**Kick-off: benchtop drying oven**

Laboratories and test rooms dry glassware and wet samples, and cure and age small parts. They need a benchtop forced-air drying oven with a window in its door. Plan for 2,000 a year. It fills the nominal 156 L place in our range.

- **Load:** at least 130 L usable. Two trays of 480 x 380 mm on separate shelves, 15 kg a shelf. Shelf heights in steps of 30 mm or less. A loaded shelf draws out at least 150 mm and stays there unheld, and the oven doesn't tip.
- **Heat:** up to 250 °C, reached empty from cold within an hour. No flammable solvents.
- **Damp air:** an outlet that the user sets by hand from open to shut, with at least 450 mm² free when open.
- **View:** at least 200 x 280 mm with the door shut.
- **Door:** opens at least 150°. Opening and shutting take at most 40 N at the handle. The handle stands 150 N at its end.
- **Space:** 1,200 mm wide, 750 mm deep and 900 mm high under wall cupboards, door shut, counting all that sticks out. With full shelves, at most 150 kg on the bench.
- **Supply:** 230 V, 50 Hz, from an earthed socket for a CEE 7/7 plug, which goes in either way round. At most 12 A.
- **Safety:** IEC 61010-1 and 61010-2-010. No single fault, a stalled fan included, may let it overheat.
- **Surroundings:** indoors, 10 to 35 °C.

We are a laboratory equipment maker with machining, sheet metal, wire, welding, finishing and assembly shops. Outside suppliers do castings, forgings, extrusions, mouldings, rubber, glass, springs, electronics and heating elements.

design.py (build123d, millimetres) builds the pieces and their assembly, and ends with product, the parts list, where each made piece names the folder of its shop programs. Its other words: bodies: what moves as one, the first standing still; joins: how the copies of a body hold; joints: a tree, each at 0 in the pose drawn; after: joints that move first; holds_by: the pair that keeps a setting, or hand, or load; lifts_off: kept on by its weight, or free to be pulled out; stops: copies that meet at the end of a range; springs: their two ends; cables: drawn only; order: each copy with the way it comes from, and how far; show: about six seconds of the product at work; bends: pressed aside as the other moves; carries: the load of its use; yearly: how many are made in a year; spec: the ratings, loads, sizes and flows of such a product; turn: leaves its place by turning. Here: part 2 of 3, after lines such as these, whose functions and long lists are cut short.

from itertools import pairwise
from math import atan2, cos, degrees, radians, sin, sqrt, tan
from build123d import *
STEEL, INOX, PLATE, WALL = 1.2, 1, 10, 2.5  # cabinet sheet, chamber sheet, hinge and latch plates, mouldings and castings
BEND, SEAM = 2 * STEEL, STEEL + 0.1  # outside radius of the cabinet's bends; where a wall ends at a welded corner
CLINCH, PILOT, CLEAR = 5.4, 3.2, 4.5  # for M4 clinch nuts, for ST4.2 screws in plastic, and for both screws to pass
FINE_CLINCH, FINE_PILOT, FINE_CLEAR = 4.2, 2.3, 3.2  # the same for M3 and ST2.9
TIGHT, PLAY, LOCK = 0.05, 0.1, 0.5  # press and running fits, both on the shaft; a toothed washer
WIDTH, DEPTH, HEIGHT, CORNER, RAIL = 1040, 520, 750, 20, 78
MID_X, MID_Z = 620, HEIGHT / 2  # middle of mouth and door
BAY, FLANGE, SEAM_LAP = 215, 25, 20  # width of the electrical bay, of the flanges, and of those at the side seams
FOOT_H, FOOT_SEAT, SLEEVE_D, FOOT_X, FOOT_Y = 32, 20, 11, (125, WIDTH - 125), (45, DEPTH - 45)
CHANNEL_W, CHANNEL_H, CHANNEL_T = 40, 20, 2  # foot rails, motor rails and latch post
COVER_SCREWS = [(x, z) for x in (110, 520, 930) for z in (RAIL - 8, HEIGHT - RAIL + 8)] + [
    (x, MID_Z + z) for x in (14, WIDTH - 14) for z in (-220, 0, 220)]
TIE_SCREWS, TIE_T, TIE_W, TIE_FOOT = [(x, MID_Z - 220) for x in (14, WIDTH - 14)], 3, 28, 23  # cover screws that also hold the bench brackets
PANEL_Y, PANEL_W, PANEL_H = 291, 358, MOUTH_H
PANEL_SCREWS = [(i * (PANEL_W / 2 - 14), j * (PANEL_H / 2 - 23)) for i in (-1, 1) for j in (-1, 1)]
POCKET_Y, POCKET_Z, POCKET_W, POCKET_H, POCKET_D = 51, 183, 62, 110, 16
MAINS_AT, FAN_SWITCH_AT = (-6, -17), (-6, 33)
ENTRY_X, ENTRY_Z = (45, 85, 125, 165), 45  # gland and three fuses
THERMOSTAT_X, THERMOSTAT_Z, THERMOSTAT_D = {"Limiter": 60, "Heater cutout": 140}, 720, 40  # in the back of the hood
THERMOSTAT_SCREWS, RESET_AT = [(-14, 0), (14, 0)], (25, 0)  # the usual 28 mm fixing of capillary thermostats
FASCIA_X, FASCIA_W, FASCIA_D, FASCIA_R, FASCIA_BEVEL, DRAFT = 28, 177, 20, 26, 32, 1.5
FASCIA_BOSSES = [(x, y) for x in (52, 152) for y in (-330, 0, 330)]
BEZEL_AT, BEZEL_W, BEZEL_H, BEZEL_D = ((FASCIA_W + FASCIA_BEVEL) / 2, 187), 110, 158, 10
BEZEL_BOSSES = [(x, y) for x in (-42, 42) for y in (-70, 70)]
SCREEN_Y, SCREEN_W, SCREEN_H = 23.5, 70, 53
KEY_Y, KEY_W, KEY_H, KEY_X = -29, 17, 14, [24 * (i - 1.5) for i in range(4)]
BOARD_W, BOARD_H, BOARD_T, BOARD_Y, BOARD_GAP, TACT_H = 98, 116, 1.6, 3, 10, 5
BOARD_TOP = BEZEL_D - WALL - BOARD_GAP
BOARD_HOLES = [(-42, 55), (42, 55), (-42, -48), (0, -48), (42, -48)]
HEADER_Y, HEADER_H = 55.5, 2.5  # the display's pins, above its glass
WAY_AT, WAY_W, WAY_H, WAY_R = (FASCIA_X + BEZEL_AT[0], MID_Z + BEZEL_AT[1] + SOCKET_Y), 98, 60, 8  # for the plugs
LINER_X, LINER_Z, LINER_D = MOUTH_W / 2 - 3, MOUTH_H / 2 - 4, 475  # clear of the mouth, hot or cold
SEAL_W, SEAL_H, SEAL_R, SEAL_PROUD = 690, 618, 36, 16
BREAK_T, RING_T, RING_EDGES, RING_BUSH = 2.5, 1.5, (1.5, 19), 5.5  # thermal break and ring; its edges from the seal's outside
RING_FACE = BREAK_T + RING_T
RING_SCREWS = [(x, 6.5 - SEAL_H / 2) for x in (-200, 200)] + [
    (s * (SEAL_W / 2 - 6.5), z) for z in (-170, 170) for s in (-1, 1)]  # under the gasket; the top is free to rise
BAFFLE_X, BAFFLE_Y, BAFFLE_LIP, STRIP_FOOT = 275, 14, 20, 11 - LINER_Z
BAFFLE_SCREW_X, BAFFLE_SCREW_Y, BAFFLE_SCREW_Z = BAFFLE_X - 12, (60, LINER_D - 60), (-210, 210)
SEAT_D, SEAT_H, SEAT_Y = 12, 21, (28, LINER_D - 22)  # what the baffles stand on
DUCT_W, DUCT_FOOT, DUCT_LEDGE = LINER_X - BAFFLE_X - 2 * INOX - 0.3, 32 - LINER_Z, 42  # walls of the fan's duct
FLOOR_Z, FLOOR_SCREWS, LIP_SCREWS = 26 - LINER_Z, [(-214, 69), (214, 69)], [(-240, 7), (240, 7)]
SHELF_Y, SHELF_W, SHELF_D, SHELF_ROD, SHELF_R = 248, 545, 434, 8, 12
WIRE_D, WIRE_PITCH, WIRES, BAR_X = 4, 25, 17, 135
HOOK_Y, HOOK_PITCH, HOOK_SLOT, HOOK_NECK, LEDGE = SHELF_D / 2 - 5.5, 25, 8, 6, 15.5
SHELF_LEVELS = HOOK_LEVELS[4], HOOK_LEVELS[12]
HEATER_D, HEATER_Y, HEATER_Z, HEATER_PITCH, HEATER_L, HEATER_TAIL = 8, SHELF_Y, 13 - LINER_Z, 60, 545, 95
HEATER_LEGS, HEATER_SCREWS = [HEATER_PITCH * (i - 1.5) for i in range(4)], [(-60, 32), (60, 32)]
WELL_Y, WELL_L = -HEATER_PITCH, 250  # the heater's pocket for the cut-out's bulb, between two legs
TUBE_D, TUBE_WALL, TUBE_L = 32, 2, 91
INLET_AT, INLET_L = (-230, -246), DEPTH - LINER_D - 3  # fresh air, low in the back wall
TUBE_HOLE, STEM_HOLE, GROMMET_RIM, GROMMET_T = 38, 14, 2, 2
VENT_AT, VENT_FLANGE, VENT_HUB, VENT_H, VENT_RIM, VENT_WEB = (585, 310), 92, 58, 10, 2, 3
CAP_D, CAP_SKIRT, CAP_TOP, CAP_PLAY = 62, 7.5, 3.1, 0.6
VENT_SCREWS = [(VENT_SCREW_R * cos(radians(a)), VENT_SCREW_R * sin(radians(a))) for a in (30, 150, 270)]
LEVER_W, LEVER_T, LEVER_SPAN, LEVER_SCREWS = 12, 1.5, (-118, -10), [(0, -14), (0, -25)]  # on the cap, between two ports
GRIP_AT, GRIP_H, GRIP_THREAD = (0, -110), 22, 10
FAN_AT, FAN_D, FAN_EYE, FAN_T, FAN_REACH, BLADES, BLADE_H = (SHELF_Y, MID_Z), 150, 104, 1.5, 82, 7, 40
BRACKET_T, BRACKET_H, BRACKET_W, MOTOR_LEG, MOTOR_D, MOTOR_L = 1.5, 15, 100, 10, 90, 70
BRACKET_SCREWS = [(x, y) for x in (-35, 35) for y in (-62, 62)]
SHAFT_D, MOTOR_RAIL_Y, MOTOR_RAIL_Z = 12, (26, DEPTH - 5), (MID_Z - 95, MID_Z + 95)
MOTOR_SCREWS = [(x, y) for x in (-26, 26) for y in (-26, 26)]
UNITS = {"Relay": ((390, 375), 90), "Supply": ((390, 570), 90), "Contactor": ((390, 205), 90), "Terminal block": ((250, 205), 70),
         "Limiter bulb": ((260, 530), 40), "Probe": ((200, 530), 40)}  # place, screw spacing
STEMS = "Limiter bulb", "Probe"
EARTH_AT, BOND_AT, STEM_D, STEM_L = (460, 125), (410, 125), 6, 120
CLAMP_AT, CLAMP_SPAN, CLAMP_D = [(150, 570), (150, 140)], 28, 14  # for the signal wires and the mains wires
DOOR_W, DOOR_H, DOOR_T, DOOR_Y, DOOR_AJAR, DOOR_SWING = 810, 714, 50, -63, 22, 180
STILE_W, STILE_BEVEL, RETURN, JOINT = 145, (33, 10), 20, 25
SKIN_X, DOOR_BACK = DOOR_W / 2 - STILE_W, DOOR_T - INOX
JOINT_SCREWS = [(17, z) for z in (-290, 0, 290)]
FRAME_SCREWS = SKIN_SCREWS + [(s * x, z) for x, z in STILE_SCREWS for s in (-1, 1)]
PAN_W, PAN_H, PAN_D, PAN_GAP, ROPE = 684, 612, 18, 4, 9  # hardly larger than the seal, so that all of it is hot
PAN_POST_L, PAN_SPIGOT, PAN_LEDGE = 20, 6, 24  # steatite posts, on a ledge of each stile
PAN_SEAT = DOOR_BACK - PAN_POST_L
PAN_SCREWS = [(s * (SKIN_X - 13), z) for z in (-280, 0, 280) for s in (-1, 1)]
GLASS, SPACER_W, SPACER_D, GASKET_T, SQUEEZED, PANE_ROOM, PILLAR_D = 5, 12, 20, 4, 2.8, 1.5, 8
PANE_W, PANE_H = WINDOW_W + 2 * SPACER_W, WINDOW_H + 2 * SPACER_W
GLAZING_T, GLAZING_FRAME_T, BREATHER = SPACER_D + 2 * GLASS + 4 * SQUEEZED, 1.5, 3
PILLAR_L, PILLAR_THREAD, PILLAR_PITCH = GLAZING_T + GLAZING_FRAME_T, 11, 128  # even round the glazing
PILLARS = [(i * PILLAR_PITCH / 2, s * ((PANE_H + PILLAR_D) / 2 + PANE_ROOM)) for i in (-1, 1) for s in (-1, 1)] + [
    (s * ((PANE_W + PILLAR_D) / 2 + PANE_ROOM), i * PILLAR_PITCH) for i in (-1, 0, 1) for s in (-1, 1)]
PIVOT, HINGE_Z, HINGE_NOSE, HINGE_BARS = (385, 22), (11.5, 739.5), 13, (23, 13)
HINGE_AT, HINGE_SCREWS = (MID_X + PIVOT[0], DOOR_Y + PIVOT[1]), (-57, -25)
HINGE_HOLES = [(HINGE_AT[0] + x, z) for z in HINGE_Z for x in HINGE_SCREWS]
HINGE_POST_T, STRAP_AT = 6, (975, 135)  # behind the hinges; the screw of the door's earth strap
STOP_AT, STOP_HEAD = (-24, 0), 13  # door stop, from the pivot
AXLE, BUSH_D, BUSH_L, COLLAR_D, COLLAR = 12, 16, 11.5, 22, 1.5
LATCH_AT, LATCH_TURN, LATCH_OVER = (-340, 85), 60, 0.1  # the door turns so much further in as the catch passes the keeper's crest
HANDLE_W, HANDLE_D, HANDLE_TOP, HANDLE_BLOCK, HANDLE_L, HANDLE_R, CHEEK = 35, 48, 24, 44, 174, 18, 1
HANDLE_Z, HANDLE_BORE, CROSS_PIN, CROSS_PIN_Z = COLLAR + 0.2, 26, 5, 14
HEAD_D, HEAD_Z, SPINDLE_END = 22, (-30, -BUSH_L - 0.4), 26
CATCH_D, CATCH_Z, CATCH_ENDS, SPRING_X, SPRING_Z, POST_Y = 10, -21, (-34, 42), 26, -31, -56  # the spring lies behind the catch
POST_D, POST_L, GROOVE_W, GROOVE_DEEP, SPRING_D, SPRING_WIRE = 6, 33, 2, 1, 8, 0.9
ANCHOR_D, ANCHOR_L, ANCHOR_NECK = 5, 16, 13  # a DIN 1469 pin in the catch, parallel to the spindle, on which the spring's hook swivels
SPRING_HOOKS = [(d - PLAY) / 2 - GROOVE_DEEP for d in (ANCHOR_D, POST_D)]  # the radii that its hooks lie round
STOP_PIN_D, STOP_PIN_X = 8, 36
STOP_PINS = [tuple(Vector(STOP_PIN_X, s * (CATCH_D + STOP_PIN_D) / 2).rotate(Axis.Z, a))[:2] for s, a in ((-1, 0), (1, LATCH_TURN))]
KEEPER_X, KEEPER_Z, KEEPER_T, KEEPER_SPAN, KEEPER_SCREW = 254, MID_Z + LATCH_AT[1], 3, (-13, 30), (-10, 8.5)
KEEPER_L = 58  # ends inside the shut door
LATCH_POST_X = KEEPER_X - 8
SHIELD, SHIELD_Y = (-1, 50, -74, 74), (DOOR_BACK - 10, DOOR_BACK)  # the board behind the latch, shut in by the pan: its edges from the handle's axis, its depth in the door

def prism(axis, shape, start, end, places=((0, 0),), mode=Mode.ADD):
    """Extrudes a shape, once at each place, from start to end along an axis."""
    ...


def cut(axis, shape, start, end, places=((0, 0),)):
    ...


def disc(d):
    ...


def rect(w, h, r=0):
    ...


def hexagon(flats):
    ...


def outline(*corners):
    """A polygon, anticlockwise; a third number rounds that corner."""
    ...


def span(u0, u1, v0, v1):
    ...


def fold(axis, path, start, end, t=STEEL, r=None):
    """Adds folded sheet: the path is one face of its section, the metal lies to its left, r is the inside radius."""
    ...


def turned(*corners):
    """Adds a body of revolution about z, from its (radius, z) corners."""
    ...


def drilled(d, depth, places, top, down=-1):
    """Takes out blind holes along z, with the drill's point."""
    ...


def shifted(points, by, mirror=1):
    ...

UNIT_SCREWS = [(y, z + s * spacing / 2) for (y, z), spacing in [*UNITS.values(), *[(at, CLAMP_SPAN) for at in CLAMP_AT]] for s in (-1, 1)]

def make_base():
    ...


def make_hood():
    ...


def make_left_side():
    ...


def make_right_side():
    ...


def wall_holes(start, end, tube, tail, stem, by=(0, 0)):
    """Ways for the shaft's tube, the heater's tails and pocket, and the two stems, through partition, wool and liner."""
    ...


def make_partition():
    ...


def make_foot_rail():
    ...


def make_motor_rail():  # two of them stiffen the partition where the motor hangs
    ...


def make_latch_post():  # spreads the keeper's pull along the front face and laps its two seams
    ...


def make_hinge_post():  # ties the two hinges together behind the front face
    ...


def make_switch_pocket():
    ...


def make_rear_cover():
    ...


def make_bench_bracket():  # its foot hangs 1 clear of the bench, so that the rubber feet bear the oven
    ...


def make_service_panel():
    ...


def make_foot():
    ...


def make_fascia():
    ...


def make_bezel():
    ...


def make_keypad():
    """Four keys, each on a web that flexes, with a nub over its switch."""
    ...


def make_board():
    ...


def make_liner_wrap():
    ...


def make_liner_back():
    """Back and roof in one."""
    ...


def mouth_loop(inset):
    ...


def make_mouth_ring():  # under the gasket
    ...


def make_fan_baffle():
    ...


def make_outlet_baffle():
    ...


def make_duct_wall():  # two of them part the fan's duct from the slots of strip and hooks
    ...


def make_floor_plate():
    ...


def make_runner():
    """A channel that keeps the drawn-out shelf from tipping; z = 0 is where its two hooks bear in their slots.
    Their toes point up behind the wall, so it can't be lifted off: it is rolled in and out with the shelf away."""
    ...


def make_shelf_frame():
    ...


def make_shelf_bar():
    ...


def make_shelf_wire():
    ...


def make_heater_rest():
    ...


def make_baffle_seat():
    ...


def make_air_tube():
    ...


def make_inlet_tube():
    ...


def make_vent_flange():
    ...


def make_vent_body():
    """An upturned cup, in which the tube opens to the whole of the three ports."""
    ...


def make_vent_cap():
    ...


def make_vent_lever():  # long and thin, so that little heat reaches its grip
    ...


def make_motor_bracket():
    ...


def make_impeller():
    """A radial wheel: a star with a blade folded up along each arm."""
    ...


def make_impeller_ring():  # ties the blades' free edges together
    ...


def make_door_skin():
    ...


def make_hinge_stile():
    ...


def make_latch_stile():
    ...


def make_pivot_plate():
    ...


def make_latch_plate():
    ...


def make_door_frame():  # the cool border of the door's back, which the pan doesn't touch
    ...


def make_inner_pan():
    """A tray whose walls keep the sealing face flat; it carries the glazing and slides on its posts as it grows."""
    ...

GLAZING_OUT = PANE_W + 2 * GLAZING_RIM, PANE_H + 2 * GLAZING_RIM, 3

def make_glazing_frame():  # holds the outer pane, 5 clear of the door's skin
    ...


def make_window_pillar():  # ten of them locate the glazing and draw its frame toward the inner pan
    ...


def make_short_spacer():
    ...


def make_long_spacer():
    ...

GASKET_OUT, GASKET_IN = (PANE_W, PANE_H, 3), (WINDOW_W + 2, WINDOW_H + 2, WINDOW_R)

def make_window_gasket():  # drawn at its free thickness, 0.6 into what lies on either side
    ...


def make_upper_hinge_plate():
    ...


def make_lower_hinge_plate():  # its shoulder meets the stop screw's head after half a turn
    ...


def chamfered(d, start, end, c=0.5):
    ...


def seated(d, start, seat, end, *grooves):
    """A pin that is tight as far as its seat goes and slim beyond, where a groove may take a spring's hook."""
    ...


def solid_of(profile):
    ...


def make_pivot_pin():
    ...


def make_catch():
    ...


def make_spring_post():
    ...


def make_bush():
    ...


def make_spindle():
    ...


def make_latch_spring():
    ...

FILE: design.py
HANDLE_BACK = [(-HANDLE_L - 10, 36), (-HANDLE_BLOCK - 1, 30), (-HANDLE_BLOCK, 0)]  # the parting line, as (y, z)

def handle_form(inset=0):
    """Block and lever, solid: a side view cut to a drafted plan."""
    with BuildPart() as p:
        x, top, end, lean = HANDLE_W / 2 - CHEEK - inset, HANDLE_TOP - inset, inset - HANDLE_L, HANDLE_D * tan(radians(DRAFT))
        with BuildSketch():
            add(outline((1 - x, end, 5.5 - inset), (x - 1, end, 5.5 - inset), (x, -HANDLE_BLOCK), (x, top + 9), (-x, top + 9), (-x, -HANDLE_BLOCK)))
        extrude(amount=HANDLE_D, taper=1)
        side = outline((-HANDLE_L, 0), (top, 0), (top - lean, HANDLE_D - inset, HANDLE_R - inset), (-HANDLE_L, HANDLE_D - inset))
        prism("X", side, -HANDLE_W, HANDLE_W, mode=Mode.INTERSECT)
        fillet(p.edges().filter_by_position(Axis.Z, HANDLE_D / 3, HANDLE_D).filter_by(
            lambda e: e.center().Z > HANDLE_D - inset - 0.1 and e.center().Y < -HANDLE_BLOCK), 0.8 if inset else 2)
        if not inset:
            with BuildPart():  # the block's cheeks stand proud of the lever
                with BuildSketch():
                    Rectangle(HANDLE_W, 4 * HANDLE_BLOCK)
                extrude(amount=HANDLE_D, taper=1)
                front, low = HANDLE_D - WALL, 0.5 - HANDLE_BLOCK
                cheek = outline((low, 0), (top - WALL, 0), (top - WALL - lean, front, HANDLE_R - WALL), (low + lean, front, 14))
                prism("X", cheek, -HANDLE_W, HANDLE_W, mode=Mode.INTERSECT)
    return p.part


def handle_casting():
    with BuildPart() as p:
        add(handle_form())
        add(handle_form(WALL), mode=Mode.SUBTRACT)
        with BuildPart(mode=Mode.ADD):  # the block's lower wall, the spindle's boss and the rib between them
            prism("X", outline((-HANDLE_BLOCK, 0), (2 - HANDLE_BLOCK, 0), (3 - HANDLE_BLOCK, 60), (-HANDLE_BLOCK - 2, 60)), -HANDLE_W, HANDLE_W)
            turned((5.7, 0), (9.2, 0), (10, HANDLE_D), (0, HANDLE_D), (0, HANDLE_D - WALL), (4.9, HANDLE_D - WALL, 1))
            flank = [(0.6, 21), (1.6, HANDLE_D - WALL, 0.8), (3, HANDLE_D - WALL), (3, HANDLE_D)]
            prism("Y", outline(*flank, *[(-x, *rest) for x, *rest in flank[::-1]]), 1 - HANDLE_BLOCK, -8)
            add(handle_form(), mode=Mode.INTERSECT)
        cut("X", outline((-HANDLE_L - 10, 0), *HANDLE_BACK[::-1]), -HANDLE_W, HANDLE_W)
    return p.part


def make_handle():
    with BuildPart() as p:
        add(handle_casting())
        drilled(AXLE, HANDLE_BORE, [(0, 0)], 0, down=1)
        cut("X", disc(CROSS_PIN), -AXLE, HANDLE_W, [(0, CROSS_PIN_Z)])
    return p.part


def make_keeper():
    """The hook: its ramp draws the door 5 mm in, and the catch comes to rest 1 mm below the crest, where the gasket holds it."""
    with BuildPart() as p:
        (low, high), back, seat = KEEPER_SPAN, STEEL + CHANNEL_T + KEEPER_T, DOOR_Y - CATCH_Z - CATCH_D / 2
        fold("Z", [(KEEPER_T, -10), (KEEPER_T, back), (-17, back)], low, high, KEEPER_T)
        prism("X", outline((-10, low), (-10, high), (-KEEPER_L, high, 18), (-KEEPER_L, low, 2), (seat - 4, low, 1.5), (seat + 1.3, -3.8, 1.5),
                           (seat, -1.9), (seat, 15, 3), (seat + 14, 15, 3), (seat + 14, low, 2)), 0, KEEPER_T)
        cut("Y", disc(5.5), 0, back, [KEEPER_SCREW])
    return p.part


# ---------------------------------------------------------------- bought parts
def screw(d, length, head_d, head_h, point=0.0, dome=True):
    with BuildPart() as p:
        tip = [(0.1 * d, -length), (d / 2, point - length)] if point else [(d / 2, -length)]
        turned((0, -length), *tip, (d / 2, 0), (head_d / 2, 0), (head_d / 2, head_h, 0.7 * head_h if dome else 0.5), (0, head_h))
        cut("Z", rect(d, d / 5) + rect(d / 5, d) if point else hexagon(0.65 * d), head_h / 2, head_h)
    return p.part


def tapping_screw(d, length):
    return screw(d, length, 1.9 * d, 0.83 * d, 0.8 * d)


def ring(outside, bore, height):
    with BuildPart() as p:
        prism("Z", outside - disc(bore), 0, height)
    return p.part


def steatite_bush(bore, body, length, spigot, reach):
    """Its body stands on z = 0, its spigot points down."""
    with BuildPart() as p:
        turned((bore / 2, -reach), (spigot / 2, -reach), (spigot / 2, 0), (body / 2, 0), (body / 2, length), (bore / 2, length))
    return p.part


def shanked_nut(d, shank, body, height):
    """A clinch or weld nut; its shank lies in the sheet's hole."""
    with BuildPart() as p:
        prism("Z", disc(shank), -0.9, 0)
        prism("Z", body, 0, height)
        cut("Z", disc(d), -0.9, height)
    return p.part


def grommet(hole, t, wall):
    """An open grommet in sheet from z = -t to 0; hole(m) is the cut-out, grown by m all round."""
    with BuildPart() as p:
        prism("Z", hole(GROMMET_RIM) - hole(-wall), -t - GROMMET_T, GROMMET_T)
        cut("Z", hole(2 * GROMMET_RIM) - hole(0), -t, 0)
    return p.part


def sealing_grommet(hole, shaft):
    """A diaphragm grommet: its thin web grips the shaft, and folds as the liner grows."""
    with BuildPart() as p:
        add(grommet(lambda m: disc(hole + 2 * m), INOX, 1.5))
        prism("Z", disc(hole) - disc(shaft - 0.9), -INOX, 0)
    return p.part


def make_cable_clamp():
    with BuildPart() as p:
        prism("Z", rect(12, CLAMP_SPAN + 12, 3), 0, 2)
        prism("X", disc(CLAMP_D), -6, 6, [(0, CLAMP_D / 2 + 0.5)])
        cut("X", disc(CLAMP_D - 4), -6, 6, [(0, CLAMP_D / 2 + 0.5)])
        cut("Z", disc(CLEAR), 0, 2, [(0, -CLAMP_SPAN / 2), (0, CLAMP_SPAN / 2)])
    return p.part


def make_door_gasket():
    """A clip-on profile, joined into a loop: a skirt over the ring's screws, a bead, and a lip behind the ring."""
    with BuildPart() as p:
        (outer, edge), face, roof, bead = RING_EDGES, -RING_FACE, -RING_FACE - 3.8, 13
        with BuildSketch(Plane.YZ * Pos(0, -SEAL_H / 2)):
            add(outline((-0.3, 0), (-0.3, outer), (roof, outer), (roof, 11.5), (face, 11.5), (face, edge), (-BREAK_T, edge), (-BREAK_T, edge - 1.8),
                        (0, edge - 1.8), (0, edge + 1.5), (face - 1.5, edge + 1.5, 1), (-10, bead + 4), (-SEAL_PROUD, bead + 4, 3.8),
                        (-SEAL_PROUD, bead - 4, 3.8), (-10, bead - 4), (-9.5, 0, 2)))
            with Locations((4 - SEAL_PROUD, bead)):
                Circle(2.7, mode=Mode.SUBTRACT)  # the bead is hollow
        sweep(path=Plane.XZ * mouth_loop(0).wire())
    return p.part

def make_thermal_break():  # keeps the hot ring off the painted front
    with BuildPart() as p:
        prism("Y", mouth_loop(RING_EDGES[0]) - rect(2 * LINER_X, 2 * LINER_Z), -BREAK_T, 0)
        cut("Y", disc(RING_BUSH + 0.5), -BREAK_T, 0, RING_SCREWS)
    return p.part


# The wool is cut oversize and packed out to the walls; it is drawn clear of nuts and screws
WOOL_Y, WOOL_LEFT, WOOL_RIGHT = (8, DEPTH - 6), BAY + STEEL + 4, WIDTH - FLANGE - 1

def make_insulation(name):
    left, right, low, high = MID_X - LINER_X, MID_X + LINER_X, MID_Z - LINER_Z, MID_Z + LINER_Z
    with BuildPart() as p:
        if name == "bottom":
            prism("Y", span(WOOL_LEFT, WOOL_RIGHT, STEEL, low), *WOOL_Y)
            cut("Y", rect(CHANNEL_W + 2, 2 * (CHANNEL_H + BEND)), *WOOL_Y, [(FOOT_X[1], 0)])
            cut("Z", rect(12, 14), low - 6, low, shifted(LIP_SCREWS, (MID_X, 0)))
        elif name == "top":
            prism("Y", span(WOOL_LEFT, WOOL_RIGHT, high, HEIGHT - STEEL), *WOOL_Y)
            cut("Z", disc(TUBE_D), high, HEIGHT, [VENT_AT])
            cut("Z", disc(TUBE_HOLE + 8), high, high + 3, [VENT_AT])
            cut("Z", disc(VENT_HUB), HEIGHT - 10, HEIGHT, [VENT_AT])
        elif name == "left":
            prism("Y", span(WOOL_LEFT, left, low, high), *WOOL_Y)
            wall_holes(WOOL_LEFT, left, TUBE_D, HEATER_D + 1, STEM_D)
            wall_holes(left - 3, left, TUBE_HOLE + 8, HEATER_D + 1, STEM_HOLE + 8)
            cut("Y", rect(2 * (CHANNEL_H + BEND), CHANNEL_W + 2), *WOOL_Y, [(BAY, z) for z in MOTOR_RAIL_Z])
        elif name == "right":
            prism("Y", span(right, WIDTH - STEEL, low, high), STEEL + HINGE_POST_T, DEPTH - STEEL)
            cut("Z", span(WIDTH - 20, WIDTH, DEPTH - 6, DEPTH), low, high)
            cut("Y", disc(6), 0, 10, [STRAP_AT])
        else:
            prism("Y", span(left, right, low, high), LINER_D + INOX, DEPTH)
            cut("Y", disc(10), 0, LINER_D + 6, [(MID_X + s * BAFFLE_SCREW_X, MID_Z + z) for s in (-1, 1) for z in BAFFLE_SCREW_Z])
            cut("Y", disc(TUBE_D), 0, DEPTH, shifted([INLET_AT], (MID_X, MID_Z)))
        nuts = [(-BAFFLE_SCREW_X, LINER_Z), (BAFFLE_SCREW_X, LINER_Z), (-LINER_X, HEATER_Z + HEATER_SCREWS[0][1])]
        cut("Y", rect(10, 10), 0, LINER_D, shifted(nuts, (MID_X, MID_Z)))
        cut("Z", rect(CHANNEL_W + 2, 2 * (CHANNEL_H + BEND)), 0, HEIGHT, [(LATCH_POST_X, 0)])
    return p.part


def make_door_wool():
    with BuildPart() as p:
        prism("Y", rect(DOOR_W - 70, DOOR_H - 2 * RETURN - 2) - rect(PANE_W + 6, PANE_H + 6), STEEL, DOOR_BACK)
        cut("Y", rect(*GLAZING_OUT), 0, DOOR_BACK - GLAZING_T)
        cut("Y", rect(PAN_LEDGE + 8, DOOR_H), 0, PAN_SEAT, [(s * (SKIN_X + 3 - PAN_LEDGE / 2), 0) for s in (-1, 1)])
        cut("Y", rect(PAN_W, PAN_H) - rect(PAN_W - 5, PAN_H - 5), DOOR_T - PAN_D, DOOR_T)
        cut("Y", mouth_loop(0) - mouth_loop(25), DOOR_BACK - 3, DOOR_T)
        cut("Y", rect(PAN_W + 2 * ROPE, PAN_H + 2 * ROPE) - rect(PAN_W - 5, PAN_H - 5), DOOR_BACK - ROPE, DOOR_T)
        cut("Y", disc(PILLAR_D + 7), 0, DOOR_T, PILLARS + PAN_SCREWS)
        cut("Y", span(-40, 50, -74, 74), 0, 3 - HEAD_Z[0], [LATCH_AT])
        cut("Y", span(-40, -16, -20, 36), 0, DOOR_T, [LATCH_AT])  # the keeper's way in
        cut("Y", span(6, 32, -62, 30), 0, SPRING_D / 2 + 2 - SPRING_Z, [LATCH_AT])  # the spring's sweep
        cut("Y", span(*SHIELD), SHIELD_Y[0], DOOR_T, [LATCH_AT])
    return p.part


def make_latch_board():  # insulates where the latch leaves little room for wool
    with BuildPart() as p:
        prism("Y", span(*SHIELD), *SHIELD_Y, [LATCH_AT])
        cut("Y", mouth_loop(0) - mouth_loop(25), DOOR_BACK - 3, DOOR_T)  # like the wool, drawn clear of the gasket's free bead
    return p.part


def make_window_tape():  # between the glazing and its pillars
    with BuildPart() as p:
        prism("Y", rect(PANE_W + 2 * PANE_ROOM, PANE_H + 2 * PANE_ROOM, STEEL) - rect(PANE_W, PANE_H), DOOR_BACK - GLAZING_T, DOOR_BACK)
    return p.part


def make_reveal_tape():  # shuts the gap between the glazing's frame and the skin
    with BuildPart() as p:
        prism("Y", rect(*GLAZING_OUT) - rect(*GASKET_IN), STEEL, DOOR_BACK - PILLAR_L)
    return p.part


def make_pan_rope():  # shuts the gap between pan and door frame
    with BuildPart() as p:
        prism("Y", rect(PAN_W + 2 * ROPE, PAN_H + 2 * ROPE, ROPE) - rect(PAN_W, PAN_H), DOOR_BACK - ROPE, DOOR_BACK)
    return p.part


def make_pane():
    with BuildPart() as p:
        prism("Z", rect(PANE_W, PANE_H, 3), -GLASS / 2, GLASS / 2)
    return p.part


def make_heater():
    with BuildPart() as p:
        a, b, c, d = HEATER_LEGS
        with BuildLine():
            FilletPolyline((-HEATER_TAIL + 10, a), (HEATER_L, a), (HEATER_L, b), (30, b), (30, c), (HEATER_L, c), (HEATER_L, d),
                           (-HEATER_TAIL + 10, d), radius=25)
        with BuildSketch(Plane.YZ.offset(-HEATER_TAIL + 10)):
            with Locations((a, 0)):
                Circle(HEATER_D / 2)
        sweep()
        prism("X", disc(4), -HEATER_TAIL, -HEATER_TAIL + 10, [(a, 0), (d, 0)])
        prism("X", span(a - 12, d + 12, -9, 42), 0, 1.5)
        prism("X", disc(HEATER_D), -HEATER_TAIL + 10, WELL_L, [(WELL_Y, 0)])
        cut("X", disc(HEATER_D - 1.5), -HEATER_TAIL, WELL_L - 1, [(WELL_Y, 0)])
        cut("X", disc(CLEAR), 0, 1.5, HEATER_SCREWS)
    return p.part


def make_motor():
    with BuildPart() as p:
        prism("Z", disc(10), 0, MOTOR_LEG, MOTOR_SCREWS)
        prism("Z", disc(MOTOR_D), MOTOR_LEG, MOTOR_LEG + MOTOR_L)
        cut("Z", disc(4), 0, MOTOR_LEG, MOTOR_SCREWS)
        cut("Z", disc(SHAFT_D + PLAY), MOTOR_LEG, MOTOR_L)
    return p.part


def make_motor_shaft():
    with BuildPart() as p:
        seat = -BRACKET_H - FAN_REACH
        prism("Z", disc(SHAFT_D), seat, MOTOR_L - 0.1)
        prism("Z", disc(50), 3, 5)  # the motor's heat slinger
        prism("Z", disc(8) & span(-5, 3.1, -5, 5), seat - FAN_T + 0.2, seat)
        prism("Z", disc(6), seat - 12, seat)
    return p.part


def make_unit(name, w, length, height, terminals):
    """An electrical unit with its terminals on top, behind the service panel."""
    with BuildPart() as p:
        spacing = UNITS[name][1]
        prism("Z", rect(w, spacing + 12, 3), 0, 2)
        cut("Z", disc(CLEAR), 0, 2, [(0, -spacing / 2), (0, spacing / 2)])
        prism("Z", rect(w, length, 2), 2, height)
        prism("Z", disc(5), height, height + 3, terminals)
        if name in STEMS:
            prism("Z", disc(STEM_D), -STEM_L, 0)
    return p.part


UNIT_SIZES = {"Relay": (50, 70, 70, [(-14, -24), (14, -24), (-14, 24), (14, 24)]),
              "Supply": (50, 64, 28, [(-14, -24), (14, -24), (-14, 24), (14, 24)]),
              "Terminal block": (30, 50, 20, [(x, y) for x in (-8, 8) for y in (-16, 0, 16)]),
              "Contactor": (36, 70, 60, [(x, y) for x in (-12, 0, 12) for y in (-26, 26)]),  # pole, coil, pole
              "Limiter bulb": (18, 20, 8, [(0, 0)]),
              "Probe": (18, 20, 20, [(-4, 4), (4, 4)])}


def make_thermostat(spindle):
    """A capillary thermostat behind a panel, with a reset button, two terminals, the capillary's stub, and a spindle if it can be set."""
    with BuildPart() as p:
        prism("Z", span(-20, 31, -18, 18), -THERMOSTAT_D, 0)
        prism("Z", disc(5), -THERMOSTAT_D - 3, -THERMOSTAT_D, [(-12, 0), (12, 0), (25, 0)])
        prism("Z", disc(6), 0, 6, [RESET_AT])
        cut("Z", disc(4), -7, 0, THERMOSTAT_SCREWS)
        if spindle:
            prism("Z", disc(6), 0, 6)
            prism("Z", knob_seat(), 6, 16)
    return p.part


def knob_seat(tight=0):  # the standard 6 x 4.6 D spindle
    return disc(6 - tight) & span(-3, 1.6, -3, 3)


def make_limiter_knob():
    with BuildPart() as p:
        turned((0, 0), (19, 0), (19, 3), (12, 3), (11, 16, 2), (0, 16))
        cut("Z", knob_seat(0.08), 0, 10)
        for angle in range(0, 261, 20):  # a tick every 20 K
            cut("Z", Rot(0, 0, angle) * span(14, 18, -0.4, 0.4), 2.6, 3)
    return p.part


def make_vent_grip():
    with BuildPart() as p:
        turned((0, 0), (8, 0), (10, GRIP_H, 3), (0, GRIP_H))
        cut("Z", disc(4), 0, GRIP_THREAD)
    return p.part


def make_mains_switch():
    with BuildPart() as p:
        prism("Z", rect(25, 33, 1), 0, 2)
        prism("Z", rect(22, 30), -20, 0)
        prism("X", outline((-15, -7), (15, -7), (15.7, -STEEL), (-15.7, -STEEL)), -4, 4)  # snap barbs
        prism("Z", rect(0.8, 6.3), -29, -20, [(x, y) for x in (-6, 6) for y in (-8, 8)])
        cut("Z", rect(20, 27), -8, 2)
    return p.part


def make_mains_rocker():
    with BuildPart() as p:
        prism("X", outline((-12, -3), (12, -3), (12, 3), (0, 4), (-12, 8)), -9.9, 9.9)
    return p.part


def make_fan_switch():
    with BuildPart() as p:
        prism("Z", rect(21, 15), 0, 2)
        prism("Z", rect(19, 12.7), -11, 0)
        prism("Z", rect(0.8, 4.8), -17, -11, [(-3.5, 0), (3.5, 0)])
        prism("Y", outline((-8.3, 2), (8.3, 2), (8.3, 5), (-8.3, 3)), -5, 5)
    return p.part


def make_gland():
    with BuildPart() as p:
        turned((4.5, -8), (8, -8), (8, 0), (9.5, 0), (9.5, 20), (7.5, 25), (4.5, 25))
        prism("Z", hexagon(19) - disc(9), 0, 3.5)
    return p.part


def make_fuse_holder():
    with BuildPart() as p:
        turned((0, -50), (2, -50), (2, -44), (6.5, -44), (6.5, -12), (8, -12), (8, 0), (10, 0), (10, 3), (7, 3), (7, 12), (0, 12))
        prism("Z", span(-1.3, 1.3, 0, 9.4), -STEEL, 0)  # key
    return p.part


def make_plug():
    with BuildPart() as p:
        prism("X", disc(37), 0, 40)
        prism("X", disc(4.8), 40, 59, [(-9.5, 0), (9.5, 0)])
    return p.part


def make_display():  # it stands on its header and two feet; the header's pins are not drawn
    with BuildPart() as p:
        w, h, header = SCREEN_W + 6, SCREEN_H + 6, HEADER_Y - SCREEN_Y
        prism("Z", rect(10, HEADER_H), 0, HEADER_H, [(0, header), (-30, 2 - h / 2), (30, 2 - h / 2)])
        prism("Z", span(-w / 2, w / 2, -h / 2, header + 2.5), HEADER_H, HEADER_H + BOARD_T)
        prism("Z", rect(w, h), HEADER_H + BOARD_T, BOARD_GAP - 0.4)
    return p.part


def make_shoulder_screw():
    with BuildPart() as p:
        turned((0, -9), (3, -9), (3, 0), (4, 0), (4, 4), (6.5, 4), (6.5, 7.1, 1), (0, 7.1))
        cut("Z", rect(14, 1.6), 5.5, 8)
    return p.part


def make_sample():
    """A circuit board that is being dried."""
    with BuildPart() as p:
        prism("Z", disc(6), 0, 12, [(x, y) for x in (-62, 62) for y in (-37.5, 37.5)])
        prism("Z", rect(140, 95), 12, 14)
        prism("Z", disc(14), 14, 42, [(-55, -20), (15, -25), (45, 20)])
        prism("Z", rect(20, 22), 14, 44, [(-18, -12), (40, -20)])
        prism("Z", rect(12, 26), 14, 32, [(-40, 15), (8, 20)])
    return p.part


# ---------------------------------------------------------------- places
UP, DOWN, LEFT, RIGHT, FRONT, BACK = (0, 0, 1), (0, 0, -1), (-1, 0, 0), (1, 0, 0), (0, -1, 0), (0, 1, 0)
FACING = {UP: Rot(0, 0, 0), DOWN: Rot(180, 0, 0), FRONT: Rot(90, 0, 0), BACK: Rot(-90, 0, 0), LEFT: Rot(90, -90, 0), RIGHT: Rot(90, 90, 0)}


def on(frame, x, y, z, facing=UP):
    """A place in a frame, with its z axis facing one way."""
    return frame * Pos(x, y, z) * FACING[facing]


CAB = Pos(0, 0, FOOT_H)
LINER = on(CAB, MID_X, 0, MID_Z)
DOOR = on(CAB, *HINGE_AT, MID_Z) * Rot(0, 0, DOOR_AJAR) * Pos(-PIVOT[0], -PIVOT[1])
LATCH = on(DOOR, LATCH_AT[0], 0, LATCH_AT[1], FRONT)
GLAZING = on(DOOR, 0, DOOR_BACK - GLAZING_T / 2, 0)
FASCIA = on(CAB, FASCIA_X, 0, MID_Z, FRONT)
BEZEL = on(FASCIA, *BEZEL_AT, FASCIA_D)
POCKET = on(CAB, POCKET_D, POCKET_Y, POCKET_Z, LEFT)
PANEL = on(CAB, 0, PANEL_Y, MID_Z, LEFT)
VENT = on(CAB, *VENT_AT, HEIGHT)
FAN = on(CAB, BAY, *FAN_AT, LEFT)
HEATER = on(LINER, INOX - LINER_X, HEATER_Y, HEATER_Z)
UNIT = {name: on(CAB, BAY, *place, LEFT) for name, (place, _) in UNITS.items()}
CLAMPS = [on(CAB, BAY, *at, LEFT) for at in CLAMP_AT]
STUDS = [on(CAB, BAY, *EARTH_AT, LEFT), on(CAB, BAY, *BOND_AT, LEFT), on(PANEL, -120, -245, 0, DOWN), on(CAB, 110, DEPTH, 140, FRONT)]
STRAP = on(CAB, STRAP_AT[0], 0, STRAP_AT[1], FRONT)
ENTRIES = GLAND, FUSE, NEUTRAL_FUSE, CONTROL_FUSE = [on(CAB, x, DEPTH, ENTRY_Z, BACK) for x in ENTRY_X]
THERMOSTATS = LIMITER, CUTOUT = [on(CAB, x, DEPTH - STEEL, THERMOSTAT_Z, BACK) for x in THERMOSTAT_X.values()]
KEEPER_BOLT = on(CAB, KEEPER_X + KEEPER_SCREW[0], 0, KEEPER_Z + KEEPER_SCREW[1], FRONT)
IMPELLER = on(FAN, 0, 0, -FAN_REACH, DOWN)
PLUG = Pos(330, DEPTH + 90, 18.5)
FEET = [Pos(x, y) for x in FOOT_X for y in FOOT_Y]
HINGES = [on(CAB, *HINGE_AT, z) for z in HINGE_Z]
SHELVES = [on(LINER, 0, SHELF_Y, z - LEDGE + SHELF_ROD / 2) for z in SHELF_LEVELS]
RUNNERS = [on(LINER, s * BAFFLE_X, SHELF_Y, z) * Rot(0, 0, 90 + 90 * s) for z in SHELF_LEVELS for s in (-1, 1)]
WIRE_Z = (SHELF_ROD + WIRE_D) / 2
SPRING = on(LATCH, SPRING_X, SPRING_HOOKS[0], SPRING_Z, FRONT)


def shell_piece(x, z):
    return "Base-1" if z < RAIL else "Hood-1" if z > HEIGHT - RAIL else "Left side-1" if x < MID_X else "Right side-1"


def door_piece(x):
    return "Latch stile-1" if x <= -SKIN_X else "Hinge stile-1" if x >= SKIN_X else "Door skin-1"

# Screws in sheet: the seat of each head, the depth from there to its clinch nut, and the copy that holds the nut
FIXINGS = {
    "cover": [(on(CAB, x, DEPTH + STEEL, z, BACK), 2 * STEEL, shell_piece(x, z)) for x, z in COVER_SCREWS if (x, z) not in TIE_SCREWS],
    "tie": [(on(CAB, x, DEPTH + STEEL + TIE_T, z, BACK), TIE_T + 2 * STEEL, shell_piece(x, z)) for x, z in TIE_SCREWS],
    "panel": [(on(PANEL, x, y, STEEL), 2 * STEEL, "Left side-1") for x, y in PANEL_SCREWS],
    "bracket": [(on(FAN, x, y, BRACKET_T + LOCK), LOCK + BRACKET_T + STEEL, "Partition-1") for x, y in BRACKET_SCREWS],
    "unit": [(on(CAB, BAY - 2, y, z, LEFT), 2 + STEEL, "Partition-1") for y, z in UNIT_SCREWS],
    "stile": [(on(DOOR, s * (SKIN_X - STEEL), y, z, (-s, 0, 0)), 2 * STEEL, door_piece(s * SKIN_X)) for s in (-1, 1) for y, z in JOINT_SCREWS],
    "frame": [(on(DOOR, x, DOOR_BACK + STEEL, z, BACK), 2 * STEEL, door_piece(x)) for x, z in FRAME_SCREWS],
    "pan": [(on(DOOR, x, DOOR_T + PLAY + 1, z, BACK), 1 + PLAY + INOX + PAN_POST_L + STEEL, door_piece(2 * x)) for x, z in PAN_SCREWS],
    "heater": [(on(HEATER, 1.5, y, z, RIGHT), 1.5 + INOX, "Liner wrap-1") for y, z in HEATER_SCREWS],
    "roof": [(on(LINER, s * BAFFLE_SCREW_X, y, LINER_Z - 2 * INOX, DOWN), 2 * INOX, "Liner back-1") for s in (-1, 1) for y in BAFFLE_SCREW_Y],
    "baffle": [(on(LINER, s * BAFFLE_SCREW_X, LINER_D - INOX, z, FRONT), 2 * INOX, "Liner back-1") for s in (-1, 1) for z in BAFFLE_SCREW_Z],
    "lip": [(on(LINER, x, y, 2 * INOX - LINER_Z), 2 * INOX, "Liner wrap-1") for x, y in LIP_SCREWS],
    "ring": [(on(LINER, x, -RING_FACE - 1, z, FRONT), 1 + RING_FACE + STEEL, shell_piece(MID_X + x, MID_Z + z)) for x, z in RING_SCREWS],
    "vent": [(on(VENT, x, y, VENT_H - 0.24), VENT_H - 0.24 + STEEL, "Hood-1") for x, y in VENT_SCREWS],
}
SEATS = {name: [seat for seat, _, _ in screws] for name, screws in FIXINGS.items()}
NUTS = {nut: [(on(seat, 0, 0, -depth, DOWN), holder) for name in names for seat, depth, holder in FIXINGS[name]] for nut, names in (
    ("Clinch nut", ("cover", "panel", "bracket", "unit", "stile", "frame", "pan", "tie")), ("Liner nut", ("heater", "roof", "baffle", "lip")),
    ("Small nut", ("ring", "vent")))}
MOTOR_SEATS = [on(FAN, x, y, BRACKET_H - BRACKET_T - LOCK, DOWN) for x, y in MOTOR_SCREWS]

if __name__ == "__main__":
    st42, st29, m3, m4, m4_long = tapping_screw(4.2, 13), tapping_screw(2.9, 9.5), screw(3, 10, 5.6, 2.4), screw(4, 6, 8, 3.1), screw(4, 8, 8, 3.1)
    foot_screw, nut, small_nut = screw(8, 25, 13, 8, dome=False), shanked_nut(4, CLINCH, disc(7.9), 2), shanked_nut(3, FINE_CLINCH, disc(6.3), 1.5)
    foot, foot_rail, runner, tube = make_foot(), make_foot_rail(), make_runner(), make_air_tube()
    frame, bar, wire, bush, pin = make_shelf_frame(), make_shelf_bar(), make_shelf_wire(), make_bush(), make_pivot_pin()
    pivot_plate, pillar, gasket, pane = make_pivot_plate(), make_window_pillar(), make_window_gasket(), make_pane()
    assembly = Compound(children=[
        CAB * make_base(),  # Base-1
        CAB * make_hood(),  # Hood-1
        CAB * make_left_side(),  # Left side-1
        CAB * make_right_side(),  # Right side-1
        CAB * make_partition(),  # Partition-1
        POCKET * make_switch_pocket(),  # Switch pocket-1
        *[on(CAB, x, 0, STEEL) * foot_rail for x in FOOT_X],  # Foot rail
        *[on(CAB, BAY + STEEL, 0, z) * Rot(0, 90, 0) * make_motor_rail() for z in MOTOR_RAIL_Z],  # Motor rail
        *[on(f, 0, 0, FOOT_H + STEEL + CHANNEL_T) * shanked_nut(8, 10.5, hexagon(14), 5.6) for f in FEET],  # Weld nut
        CAB * make_hinge_post(),  # Hinge post-1
        CAB * make_latch_post(),  # Latch post-1
        *[place * nut for place, _ in NUTS["Clinch nut"]],  # Clinch nut
        *[place * nut for place, _ in NUTS["Liner nut"]],  # Liner nut
        *[place * small_nut for place, _ in NUTS["Small nut"]],  # Small nut
        *[f * foot for f in FEET],  # Foot
        *[on(f, 0, 0, FOOT_SEAT) * ring(disc(SLEEVE_D), 8.4, FOOT_H - FOOT_SEAT) for f in FEET],  # Foot sleeve
        *[on(f, 0, 0, FOOT_SEAT, DOWN) * ring(disc(16), 8.4, 1.6) for f in FEET],  # Foot washer
        *[on(f, 0, 0, FOOT_SEAT - 1.6, DOWN) * foot_screw for f in FEET],  # Foot screw
        on(CAB, 0, DEPTH, 0) * make_rear_cover(),  # Rear cover-1
        *[seat * m4 for seat in SEATS["cover"]],  # Cover screw
        *[on(CAB, x, DEPTH + STEEL, z) * make_bench_bracket() for x, z in TIE_SCREWS],  # Bench bracket
        *[seat * m4_long for seat in SEATS["tie"]],  # Tie screw
        PANEL * make_service_panel(),  # Service panel-1
        *[seat * m4 for seat in SEATS["panel"]],  # Panel screw
        on(CAB, KEEPER_X, 0, KEEPER_Z) * make_keeper(),  # Keeper-1
        KEEPER_BOLT * screw(5, 12, 8.5, 5, dome=False),  # Keeper screw-1
        on(KEEPER_BOLT, 0, 0, -STEEL - CHANNEL_T - KEEPER_T, DOWN) * ring(hexagon(8), 5, 5),  # Keeper nut-1
        on(CAB, WAY_AT[0], 0, WAY_AT[1], FRONT) * grommet(lambda m: rect(WAY_W + 2 * m, WAY_H + 2 * m, WAY_R + m), STEEL, 2),  # Edge strip-1
        FASCIA * make_fascia(),  # Fascia-1
        *[on(FASCIA, x, y, -STEEL, DOWN) * st42 for x, y in FASCIA_BOSSES],  # Fascia screw
        BEZEL * make_bezel(),  # Bezel-1
        *[on(BEZEL, x, y, -WALL, DOWN) * st29 for x, y in BEZEL_BOSSES],  # Bezel screw
        on(BEZEL, 0, KEY_Y, BOARD_TOP) * make_keypad(),  # Keypad-1
        on(BEZEL, 0, SCREEN_Y, BOARD_TOP) * make_display(),  # Display-1
        on(BEZEL, 0, 0, BOARD_TOP - BOARD_T) * make_board(),  # Board-1
        *[on(BEZEL, x, y, BOARD_TOP - BOARD_T, DOWN) * st29 for x, y in BOARD_HOLES],  # Board screw
        CAB * make_insulation("bottom"),  # Bottom slab-1
        CAB * make_insulation("top"),  # Top wool-1
        CAB * make_insulation("left"),  # Left wool-1
        CAB * make_insulation("right"),  # Right wool-1
        CAB * make_insulation("rear"),  # Rear wool-1
        LINER * make_liner_wrap(),  # Liner wrap-1
        LINER * make_liner_back(),  # Liner back-1
        LINER * make_mouth_ring(),  # Mouth ring-1
        on(LINER, INLET_AT[0], LINER_D, INLET_AT[1], FRONT) * make_inlet_tube(),  # Inlet tube-1
        LINER * make_thermal_break(),  # Thermal break-1
        *[on(seat, 0, 0, -1) * steatite_bush(FINE_CLEAR, 8.5, 1, RING_BUSH, RING_FACE) for seat in SEATS["ring"]],  # Ring bush
        *[seat * m3 for seat in SEATS["ring"]],  # Ring screw
        LINER * make_door_gasket(),  # Door gasket-1
        *[on(LINER, x, y, -LINER_Z) * ring(disc(7.1), 4, 25) for x, y in FLOOR_SCREWS],  # Standoff
        on(HEATER, HEATER_L - 120, 0, -HEATER_D) * make_heater_rest(),  # Heater rest-1
        *[on(LINER, s * BAFFLE_X, y, INOX + SEAT_H / 2 - LINER_Z, BACK) * make_baffle_seat() for s in (-1, 1) for y in SEAT_Y],  # Baffle seat
        *[on(f, 0, 0, z) * sealing_grommet(TUBE_HOLE, TUBE_D) for f, z in ((VENT, LINER_Z - MID_Z), (FAN, BAY + LINER_X - MID_X))],  # Tube grommet
        *[on(UNIT[name], 0, 0, BAY + LINER_X - MID_X) * sealing_grommet(STEM_HOLE, STEM_D) for name in STEMS],  # Stem grommet
        HEATER * make_heater(),  # Heater-1
        *[seat * m4 for seat in SEATS["heater"]],  # Heater screw
        LINER * make_fan_baffle(),  # Fan baffle-1
        *[on(LINER, -BAFFLE_X - INOX - DUCT_W / 2, y, 0) * Rot(0, 0, a) * make_duct_wall() for y, a in ((BAFFLE_Y + 2, 0), (LINER_D - 1, 180))],  # Duct wall
        LINER * make_outlet_baffle(),  # Outlet baffle-1
        *[seat * m4 for seat in SEATS["roof"]],  # Roof screw
        *[seat * m4 for seat in SEATS["baffle"]],  # Baffle screw
        LINER * make_floor_plate(),  # Floor plate-1
        *[on(LINER, x, y, FLOOR_Z) * m4 for x, y in FLOOR_SCREWS],  # Floor screw
        *[seat * m4 for seat in SEATS["lip"]],  # Lip screw
        *[place * runner for place in RUNNERS],  # Runner
        *[s * frame for s in SHELVES],  # Shelf frame
        *[on(s, x, 0, 0) * bar for s in SHELVES for x in (-BAR_X, BAR_X)],  # Shelf bar
        *[on(s, 0, WIRE_PITCH * (i - (WIRES - 1) / 2), WIRE_Z) * Rot(0, 0, 90) * wire for s in SHELVES for i in range(WIRES)],  # Shelf wire
        on(SHELVES[0], -184, -5.5 * WIRE_PITCH, WIRE_Z + WIRE_D / 2) * make_sample(),  # Sample-1
        VENT * make_vent_flange(),  # Vent flange-1
        VENT * make_vent_body(),  # Vent body-1
        *[place * tube for place in (on(VENT, 0, 0, VENT_RIM), on(FAN, 0, 0, BRACKET_H - BRACKET_T))],  # Air tube
        *[seat * solid_of([(1.5, -16), (1.5, -1.86), (3.36, 0)]) for seat in SEATS["vent"]],  # Vent screw
        on(VENT, 0, 0, VENT_H) * make_vent_cap(),  # Vent cap-1
        on(VENT, 0, 0, VENT_H + CAP_TOP) * make_vent_lever(),  # Vent lever-1
        *[on(VENT, x, y, VENT_H + CAP_TOP + LEVER_T) * screw(3, 4, 5.6, 2.4) for x, y in LEVER_SCREWS],  # Lever screw
        on(VENT, *GRIP_AT, VENT_H + CAP_TOP + LEVER_T) * make_vent_grip(),  # Vent grip-1
        on(VENT, *GRIP_AT, VENT_H + CAP_TOP, DOWN) * m4_long,  # Grip screw-1
        on(VENT, 0, 0, VENT_H + CAP_TOP) * ring(disc(16), 8.4, 0.5),  # Wave washer-1
        on(VENT, 0, 0, VENT_H) * make_shoulder_screw(),  # Cap screw-1
        on(VENT, 0, 0, VENT_H - VENT_WEB, DOWN) * ring(hexagon(10), 6, 3),  # Cap nut-1
        FAN * make_motor_bracket(),  # Motor bracket-1
        *[seat * m4 for seat in SEATS["bracket"]],  # Bracket screw
        on(FAN, 0, 0, BRACKET_H) * make_motor(),  # Motor-1
        on(FAN, 0, 0, BRACKET_H) * make_motor_shaft(),  # Motor shaft-1
        *[seat * m4_long for seat in MOTOR_SEATS],  # Motor screw
        on(STRAP, 0, 0, LOCK) * m4_long,  # Strap screw-1
        *[on(seat, 0, 0, -LOCK) * ring(disc(8), 4.3, LOCK) for seat in (*MOTOR_SEATS, *SEATS["bracket"], on(STRAP, 0, 0, LOCK))],  # Lock washer
        IMPELLER * make_impeller(),  # Impeller-1
        on(IMPELLER, 0, 0, BLADE_H) * make_impeller_ring(),  # Impeller ring-1
        on(IMPELLER, 0, 0, FAN_T) * ring(disc(12), 6.4, 1.6),  # Fan washer-1
        on(IMPELLER, 0, 0, FAN_T + 1.6) * ring(hexagon(10), 6, 6),  # Fan nut-1
        UNIT["Relay"] * make_unit("Relay", *UNIT_SIZES["Relay"]),  # Relay-1
        UNIT["Supply"] * make_unit("Supply", *UNIT_SIZES["Supply"]),  # Supply-1
        UNIT["Terminal block"] * make_unit("Terminal block", *UNIT_SIZES["Terminal block"]),  # Terminal block-1
        UNIT["Contactor"] * make_unit("Contactor", *UNIT_SIZES["Contactor"]),  # Contactor-1
        UNIT["Limiter bulb"] * make_unit("Limiter bulb", *UNIT_SIZES["Limiter bulb"]),  # Limiter bulb-1
        LIMITER * make_thermostat(spindle=True),  # Limiter-1
        on(LIMITER, 0, 0, 6) * make_limiter_knob(),  # Limiter knob-1
        CUTOUT * make_thermostat(spindle=False),  # Heater cutout-1
        *[on(place, x, y, STEEL) * m4 for place in THERMOSTATS for x, y in THERMOSTAT_SCREWS],  # Thermostat screw
        UNIT["Probe"] * make_unit("Probe", *UNIT_SIZES["Probe"]),  # Probe-1
        *[place * make_cable_clamp() for place in CLAMPS],  # Cable clamp
        *[seat * m4 for seat in SEATS["unit"]],  # Unit screw
        *[place * solid_of([(3.25, 0), (3.25, 1), (2.5, 1), (2.5, 12)]) for place in STUDS],  # Earth stud
        *[on(place, 0, 0, 1) * ring(disc(10), 5.3, 0.6) for place in STUDS],  # Earth washer
        *[on(place, 0, 0, 1.6) * ring(hexagon(8), 5, 4.7) for place in STUDS],  # Earth nut
        on(POCKET, *MAINS_AT, 0) * make_mains_switch(),  # Mains switch-1
        on(POCKET, *MAINS_AT, 0) * make_mains_rocker(),  # Mains rocker-1
        on(POCKET, *FAN_SWITCH_AT, 0) * Rot(0, 0, 90) * make_fan_switch(),  # Fan switch-1
        GLAND * make_gland(),  # Gland-1
        *[place * make_fuse_holder() for place in (FUSE, NEUTRAL_FUSE)],  # Fuse holder
        CONTROL_FUSE * make_fuse_holder(),  # Control fuse holder-1
        *[on(place, 0, 0, -STEEL, DOWN) * ring(hexagon(22), 16, 5) for place in ENTRIES],  # Lock nut
        PLUG * make_plug(),  # Plug-1

        HINGES[0] * make_lower_hinge_plate(),  # Lower hinge plate-1
        HINGES[1] * make_upper_hinge_plate(),  # Upper hinge plate-1
        *[on(h, 0, 0, 0, way) * pin for h, way in zip(HINGES, (UP, DOWN))],  # Pivot pin
        *[on(CAB, x, -HINGE_BARS[0], z, FRONT) * screw(5, 30, 9.5, 2.75) for x, z in HINGE_HOLES[:2]],  # Lower hinge screw
        *[on(CAB, x, -HINGE_BARS[1], z, FRONT) * screw(5, 20, 9.5, 2.75) for x, z in HINGE_HOLES[2:]],  # Upper hinge screw
        DOOR * make_door_skin(),  # Door skin-1
        DOOR * make_latch_stile(),  # Latch stile-1
        DOOR * make_hinge_stile(),  # Hinge stile-1
        *[seat * m4 for seat in SEATS["stile"]],  # Stile screw
        *[on(DOOR, *PIVOT, z) * pivot_plate for z in (STEEL - DOOR_H / 2, DOOR_H / 2 - STEEL - PLATE)],  # Pivot plate
        *[place * bush for place in (on(DOOR, *PIVOT, -DOOR_H / 2), on(DOOR, *PIVOT, DOOR_H / 2, DOWN), on(LATCH, 0, 0, 0, DOWN))],  # Bush
        on(DOOR, *shifted([STOP_AT], PIVOT)[0], -DOOR_H / 2, DOWN) * screw(8, 12, STOP_HEAD, 8, dome=False),  # Stop screw-1
        *[on(DOOR, x, DOOR_BACK, z, FRONT) * pillar for x, z in PILLARS],  # Window pillar
        on(DOOR, 0, DOOR_BACK - GLAZING_T, 0, FRONT) * make_glazing_frame(),  # Glazing frame-1
        *[on(DOOR, x, DOOR_T, z, BACK) * screw(4, 10, 8, 3.1) for x, z in PILLARS],  # Window screw
        *[GLAZING * Rot(0, a, 0) * Pos(0, 0, (SPACER_W - PANE_H) / 2) * make_short_spacer() for a in (0, 180)],  # Short spacer
        *[GLAZING * Rot(0, a, 0) * Pos(0, 0, (SPACER_W - PANE_W) / 2) * make_long_spacer() for a in (90, 270)],  # Long spacer
        *[on(GLAZING, 0, s * ((SPACER_D + GLASS) / 2 + SQUEEZED), 0, FRONT) * pane for s in (-1, 1)],  # Pane
        *[on(GLAZING, 0, s * ((SPACER_D + SQUEEZED) / 2 + y), 0, FRONT) * gasket for s in (-1, 1) for y in (GLASS + SQUEEZED, 0)],  # Window gasket
        DOOR * make_window_tape(),  # Window tape-1
        DOOR * make_reveal_tape(),  # Reveal tape-1
        DOOR * make_door_wool(),  # Door wool-1
        DOOR * make_latch_board(),  # Latch board-1
        DOOR * make_inner_pan(),  # Inner pan-1
        *[on(DOOR, x, DOOR_BACK, z, FRONT) * steatite_bush(CLEAR, 12, PAN_POST_L, PAN_SPIGOT, INOX + PLAY) for x, z in PAN_SCREWS],  # Pan post
        *[on(seat, 0, 0, -1) * ring(disc(12), 4.3, 1) for seat in SEATS["pan"]],  # Pan washer
        *[seat * screw(4, 30, 8, 3.1) for seat in SEATS["pan"]],  # Pan screw
        DOOR * make_pan_rope(),  # Pan rope-1
        DOOR * make_door_frame(),  # Door frame-1
        *[seat * m4 for seat in SEATS["frame"]],  # Frame screw
        on(LATCH, 0, 0, -STEEL) * make_latch_plate(),  # Latch plate-1

        *[on(LATCH, x, y, -STEEL, DOWN) * solid_of(chamfered(STOP_PIN_D + TIGHT, 0, 26)) for x, y in STOP_PINS],  # Stop pin
        on(LATCH, SPRING_X, POST_Y, -STEEL, DOWN) * make_spring_post(),  # Spring post-1
        LATCH * make_spindle(),  # Spindle-1
        on(LATCH, 0, 0, CATCH_Z, RIGHT) * make_catch(),  # Catch-1
        on(LATCH, SPRING_X, 0, SPRING_Z + ANCHOR_NECK, DOWN) * solid_of(seated(ANCHOR_D, 0, ANCHOR_L / 2, ANCHOR_L, ANCHOR_NECK)),  # Spring anchor-1
        SPRING * make_latch_spring(),  # Latch spring-1
        on(LATCH, 0, 0, HANDLE_Z) * make_handle(),  # Handle-1
        on(LATCH, -10, 0, HANDLE_Z + CROSS_PIN_Z, RIGHT) * solid_of(chamfered(CROSS_PIN + TIGHT, 0, 26)),  # Cross pin-1
    ])


# ---------------------------------------------------------------- product
def point(frame, x=0, y=0, z=0):
    return [round(v, 3) for v in (frame * Pos(x, y, z)).position]


def way(frame, direction, length=1):
    return [round(v * length, 5) for v in (frame * Pos(*direction)).position - frame.position]


def copies(name, last, first=1):
    return [f"{name}-{i}" for i in range(first, last + 1)]


def put(names, direction=None, travel=30, frame=CAB):
    step = {"put": [names] if isinstance(names, str) else names}
    return step | ({"from": way(frame, direction), "travel": travel} if direction else {})


def lead(names, *moves):
    return put(names) | {"path": [list(m) for m in moves]}


def group(name, *steps):
    return {"group": name, "steps": list(steps)}


def nuts_in(*holders):
    """The clinch nuts that these copies hold: name and place."""
    return [(f"{nut}-{i + 1}", place) for nut in NUTS for i, (place, holder) in enumerate(NUTS[nut]) if holder in holders]


def clinched(holder, *steps, onward=()):
    """A sheet piece gets its nuts first, before it is welded and coated."""
    moves = {}
    for name, place in nuts_in(holder):
        moves.setdefault(tuple(way(place, UP, 10)), []).append(name)
    return group(holder[:-2].lower(), put(holder), *[lead(names, move, *onward) for move, names in moves.items()], *steps)
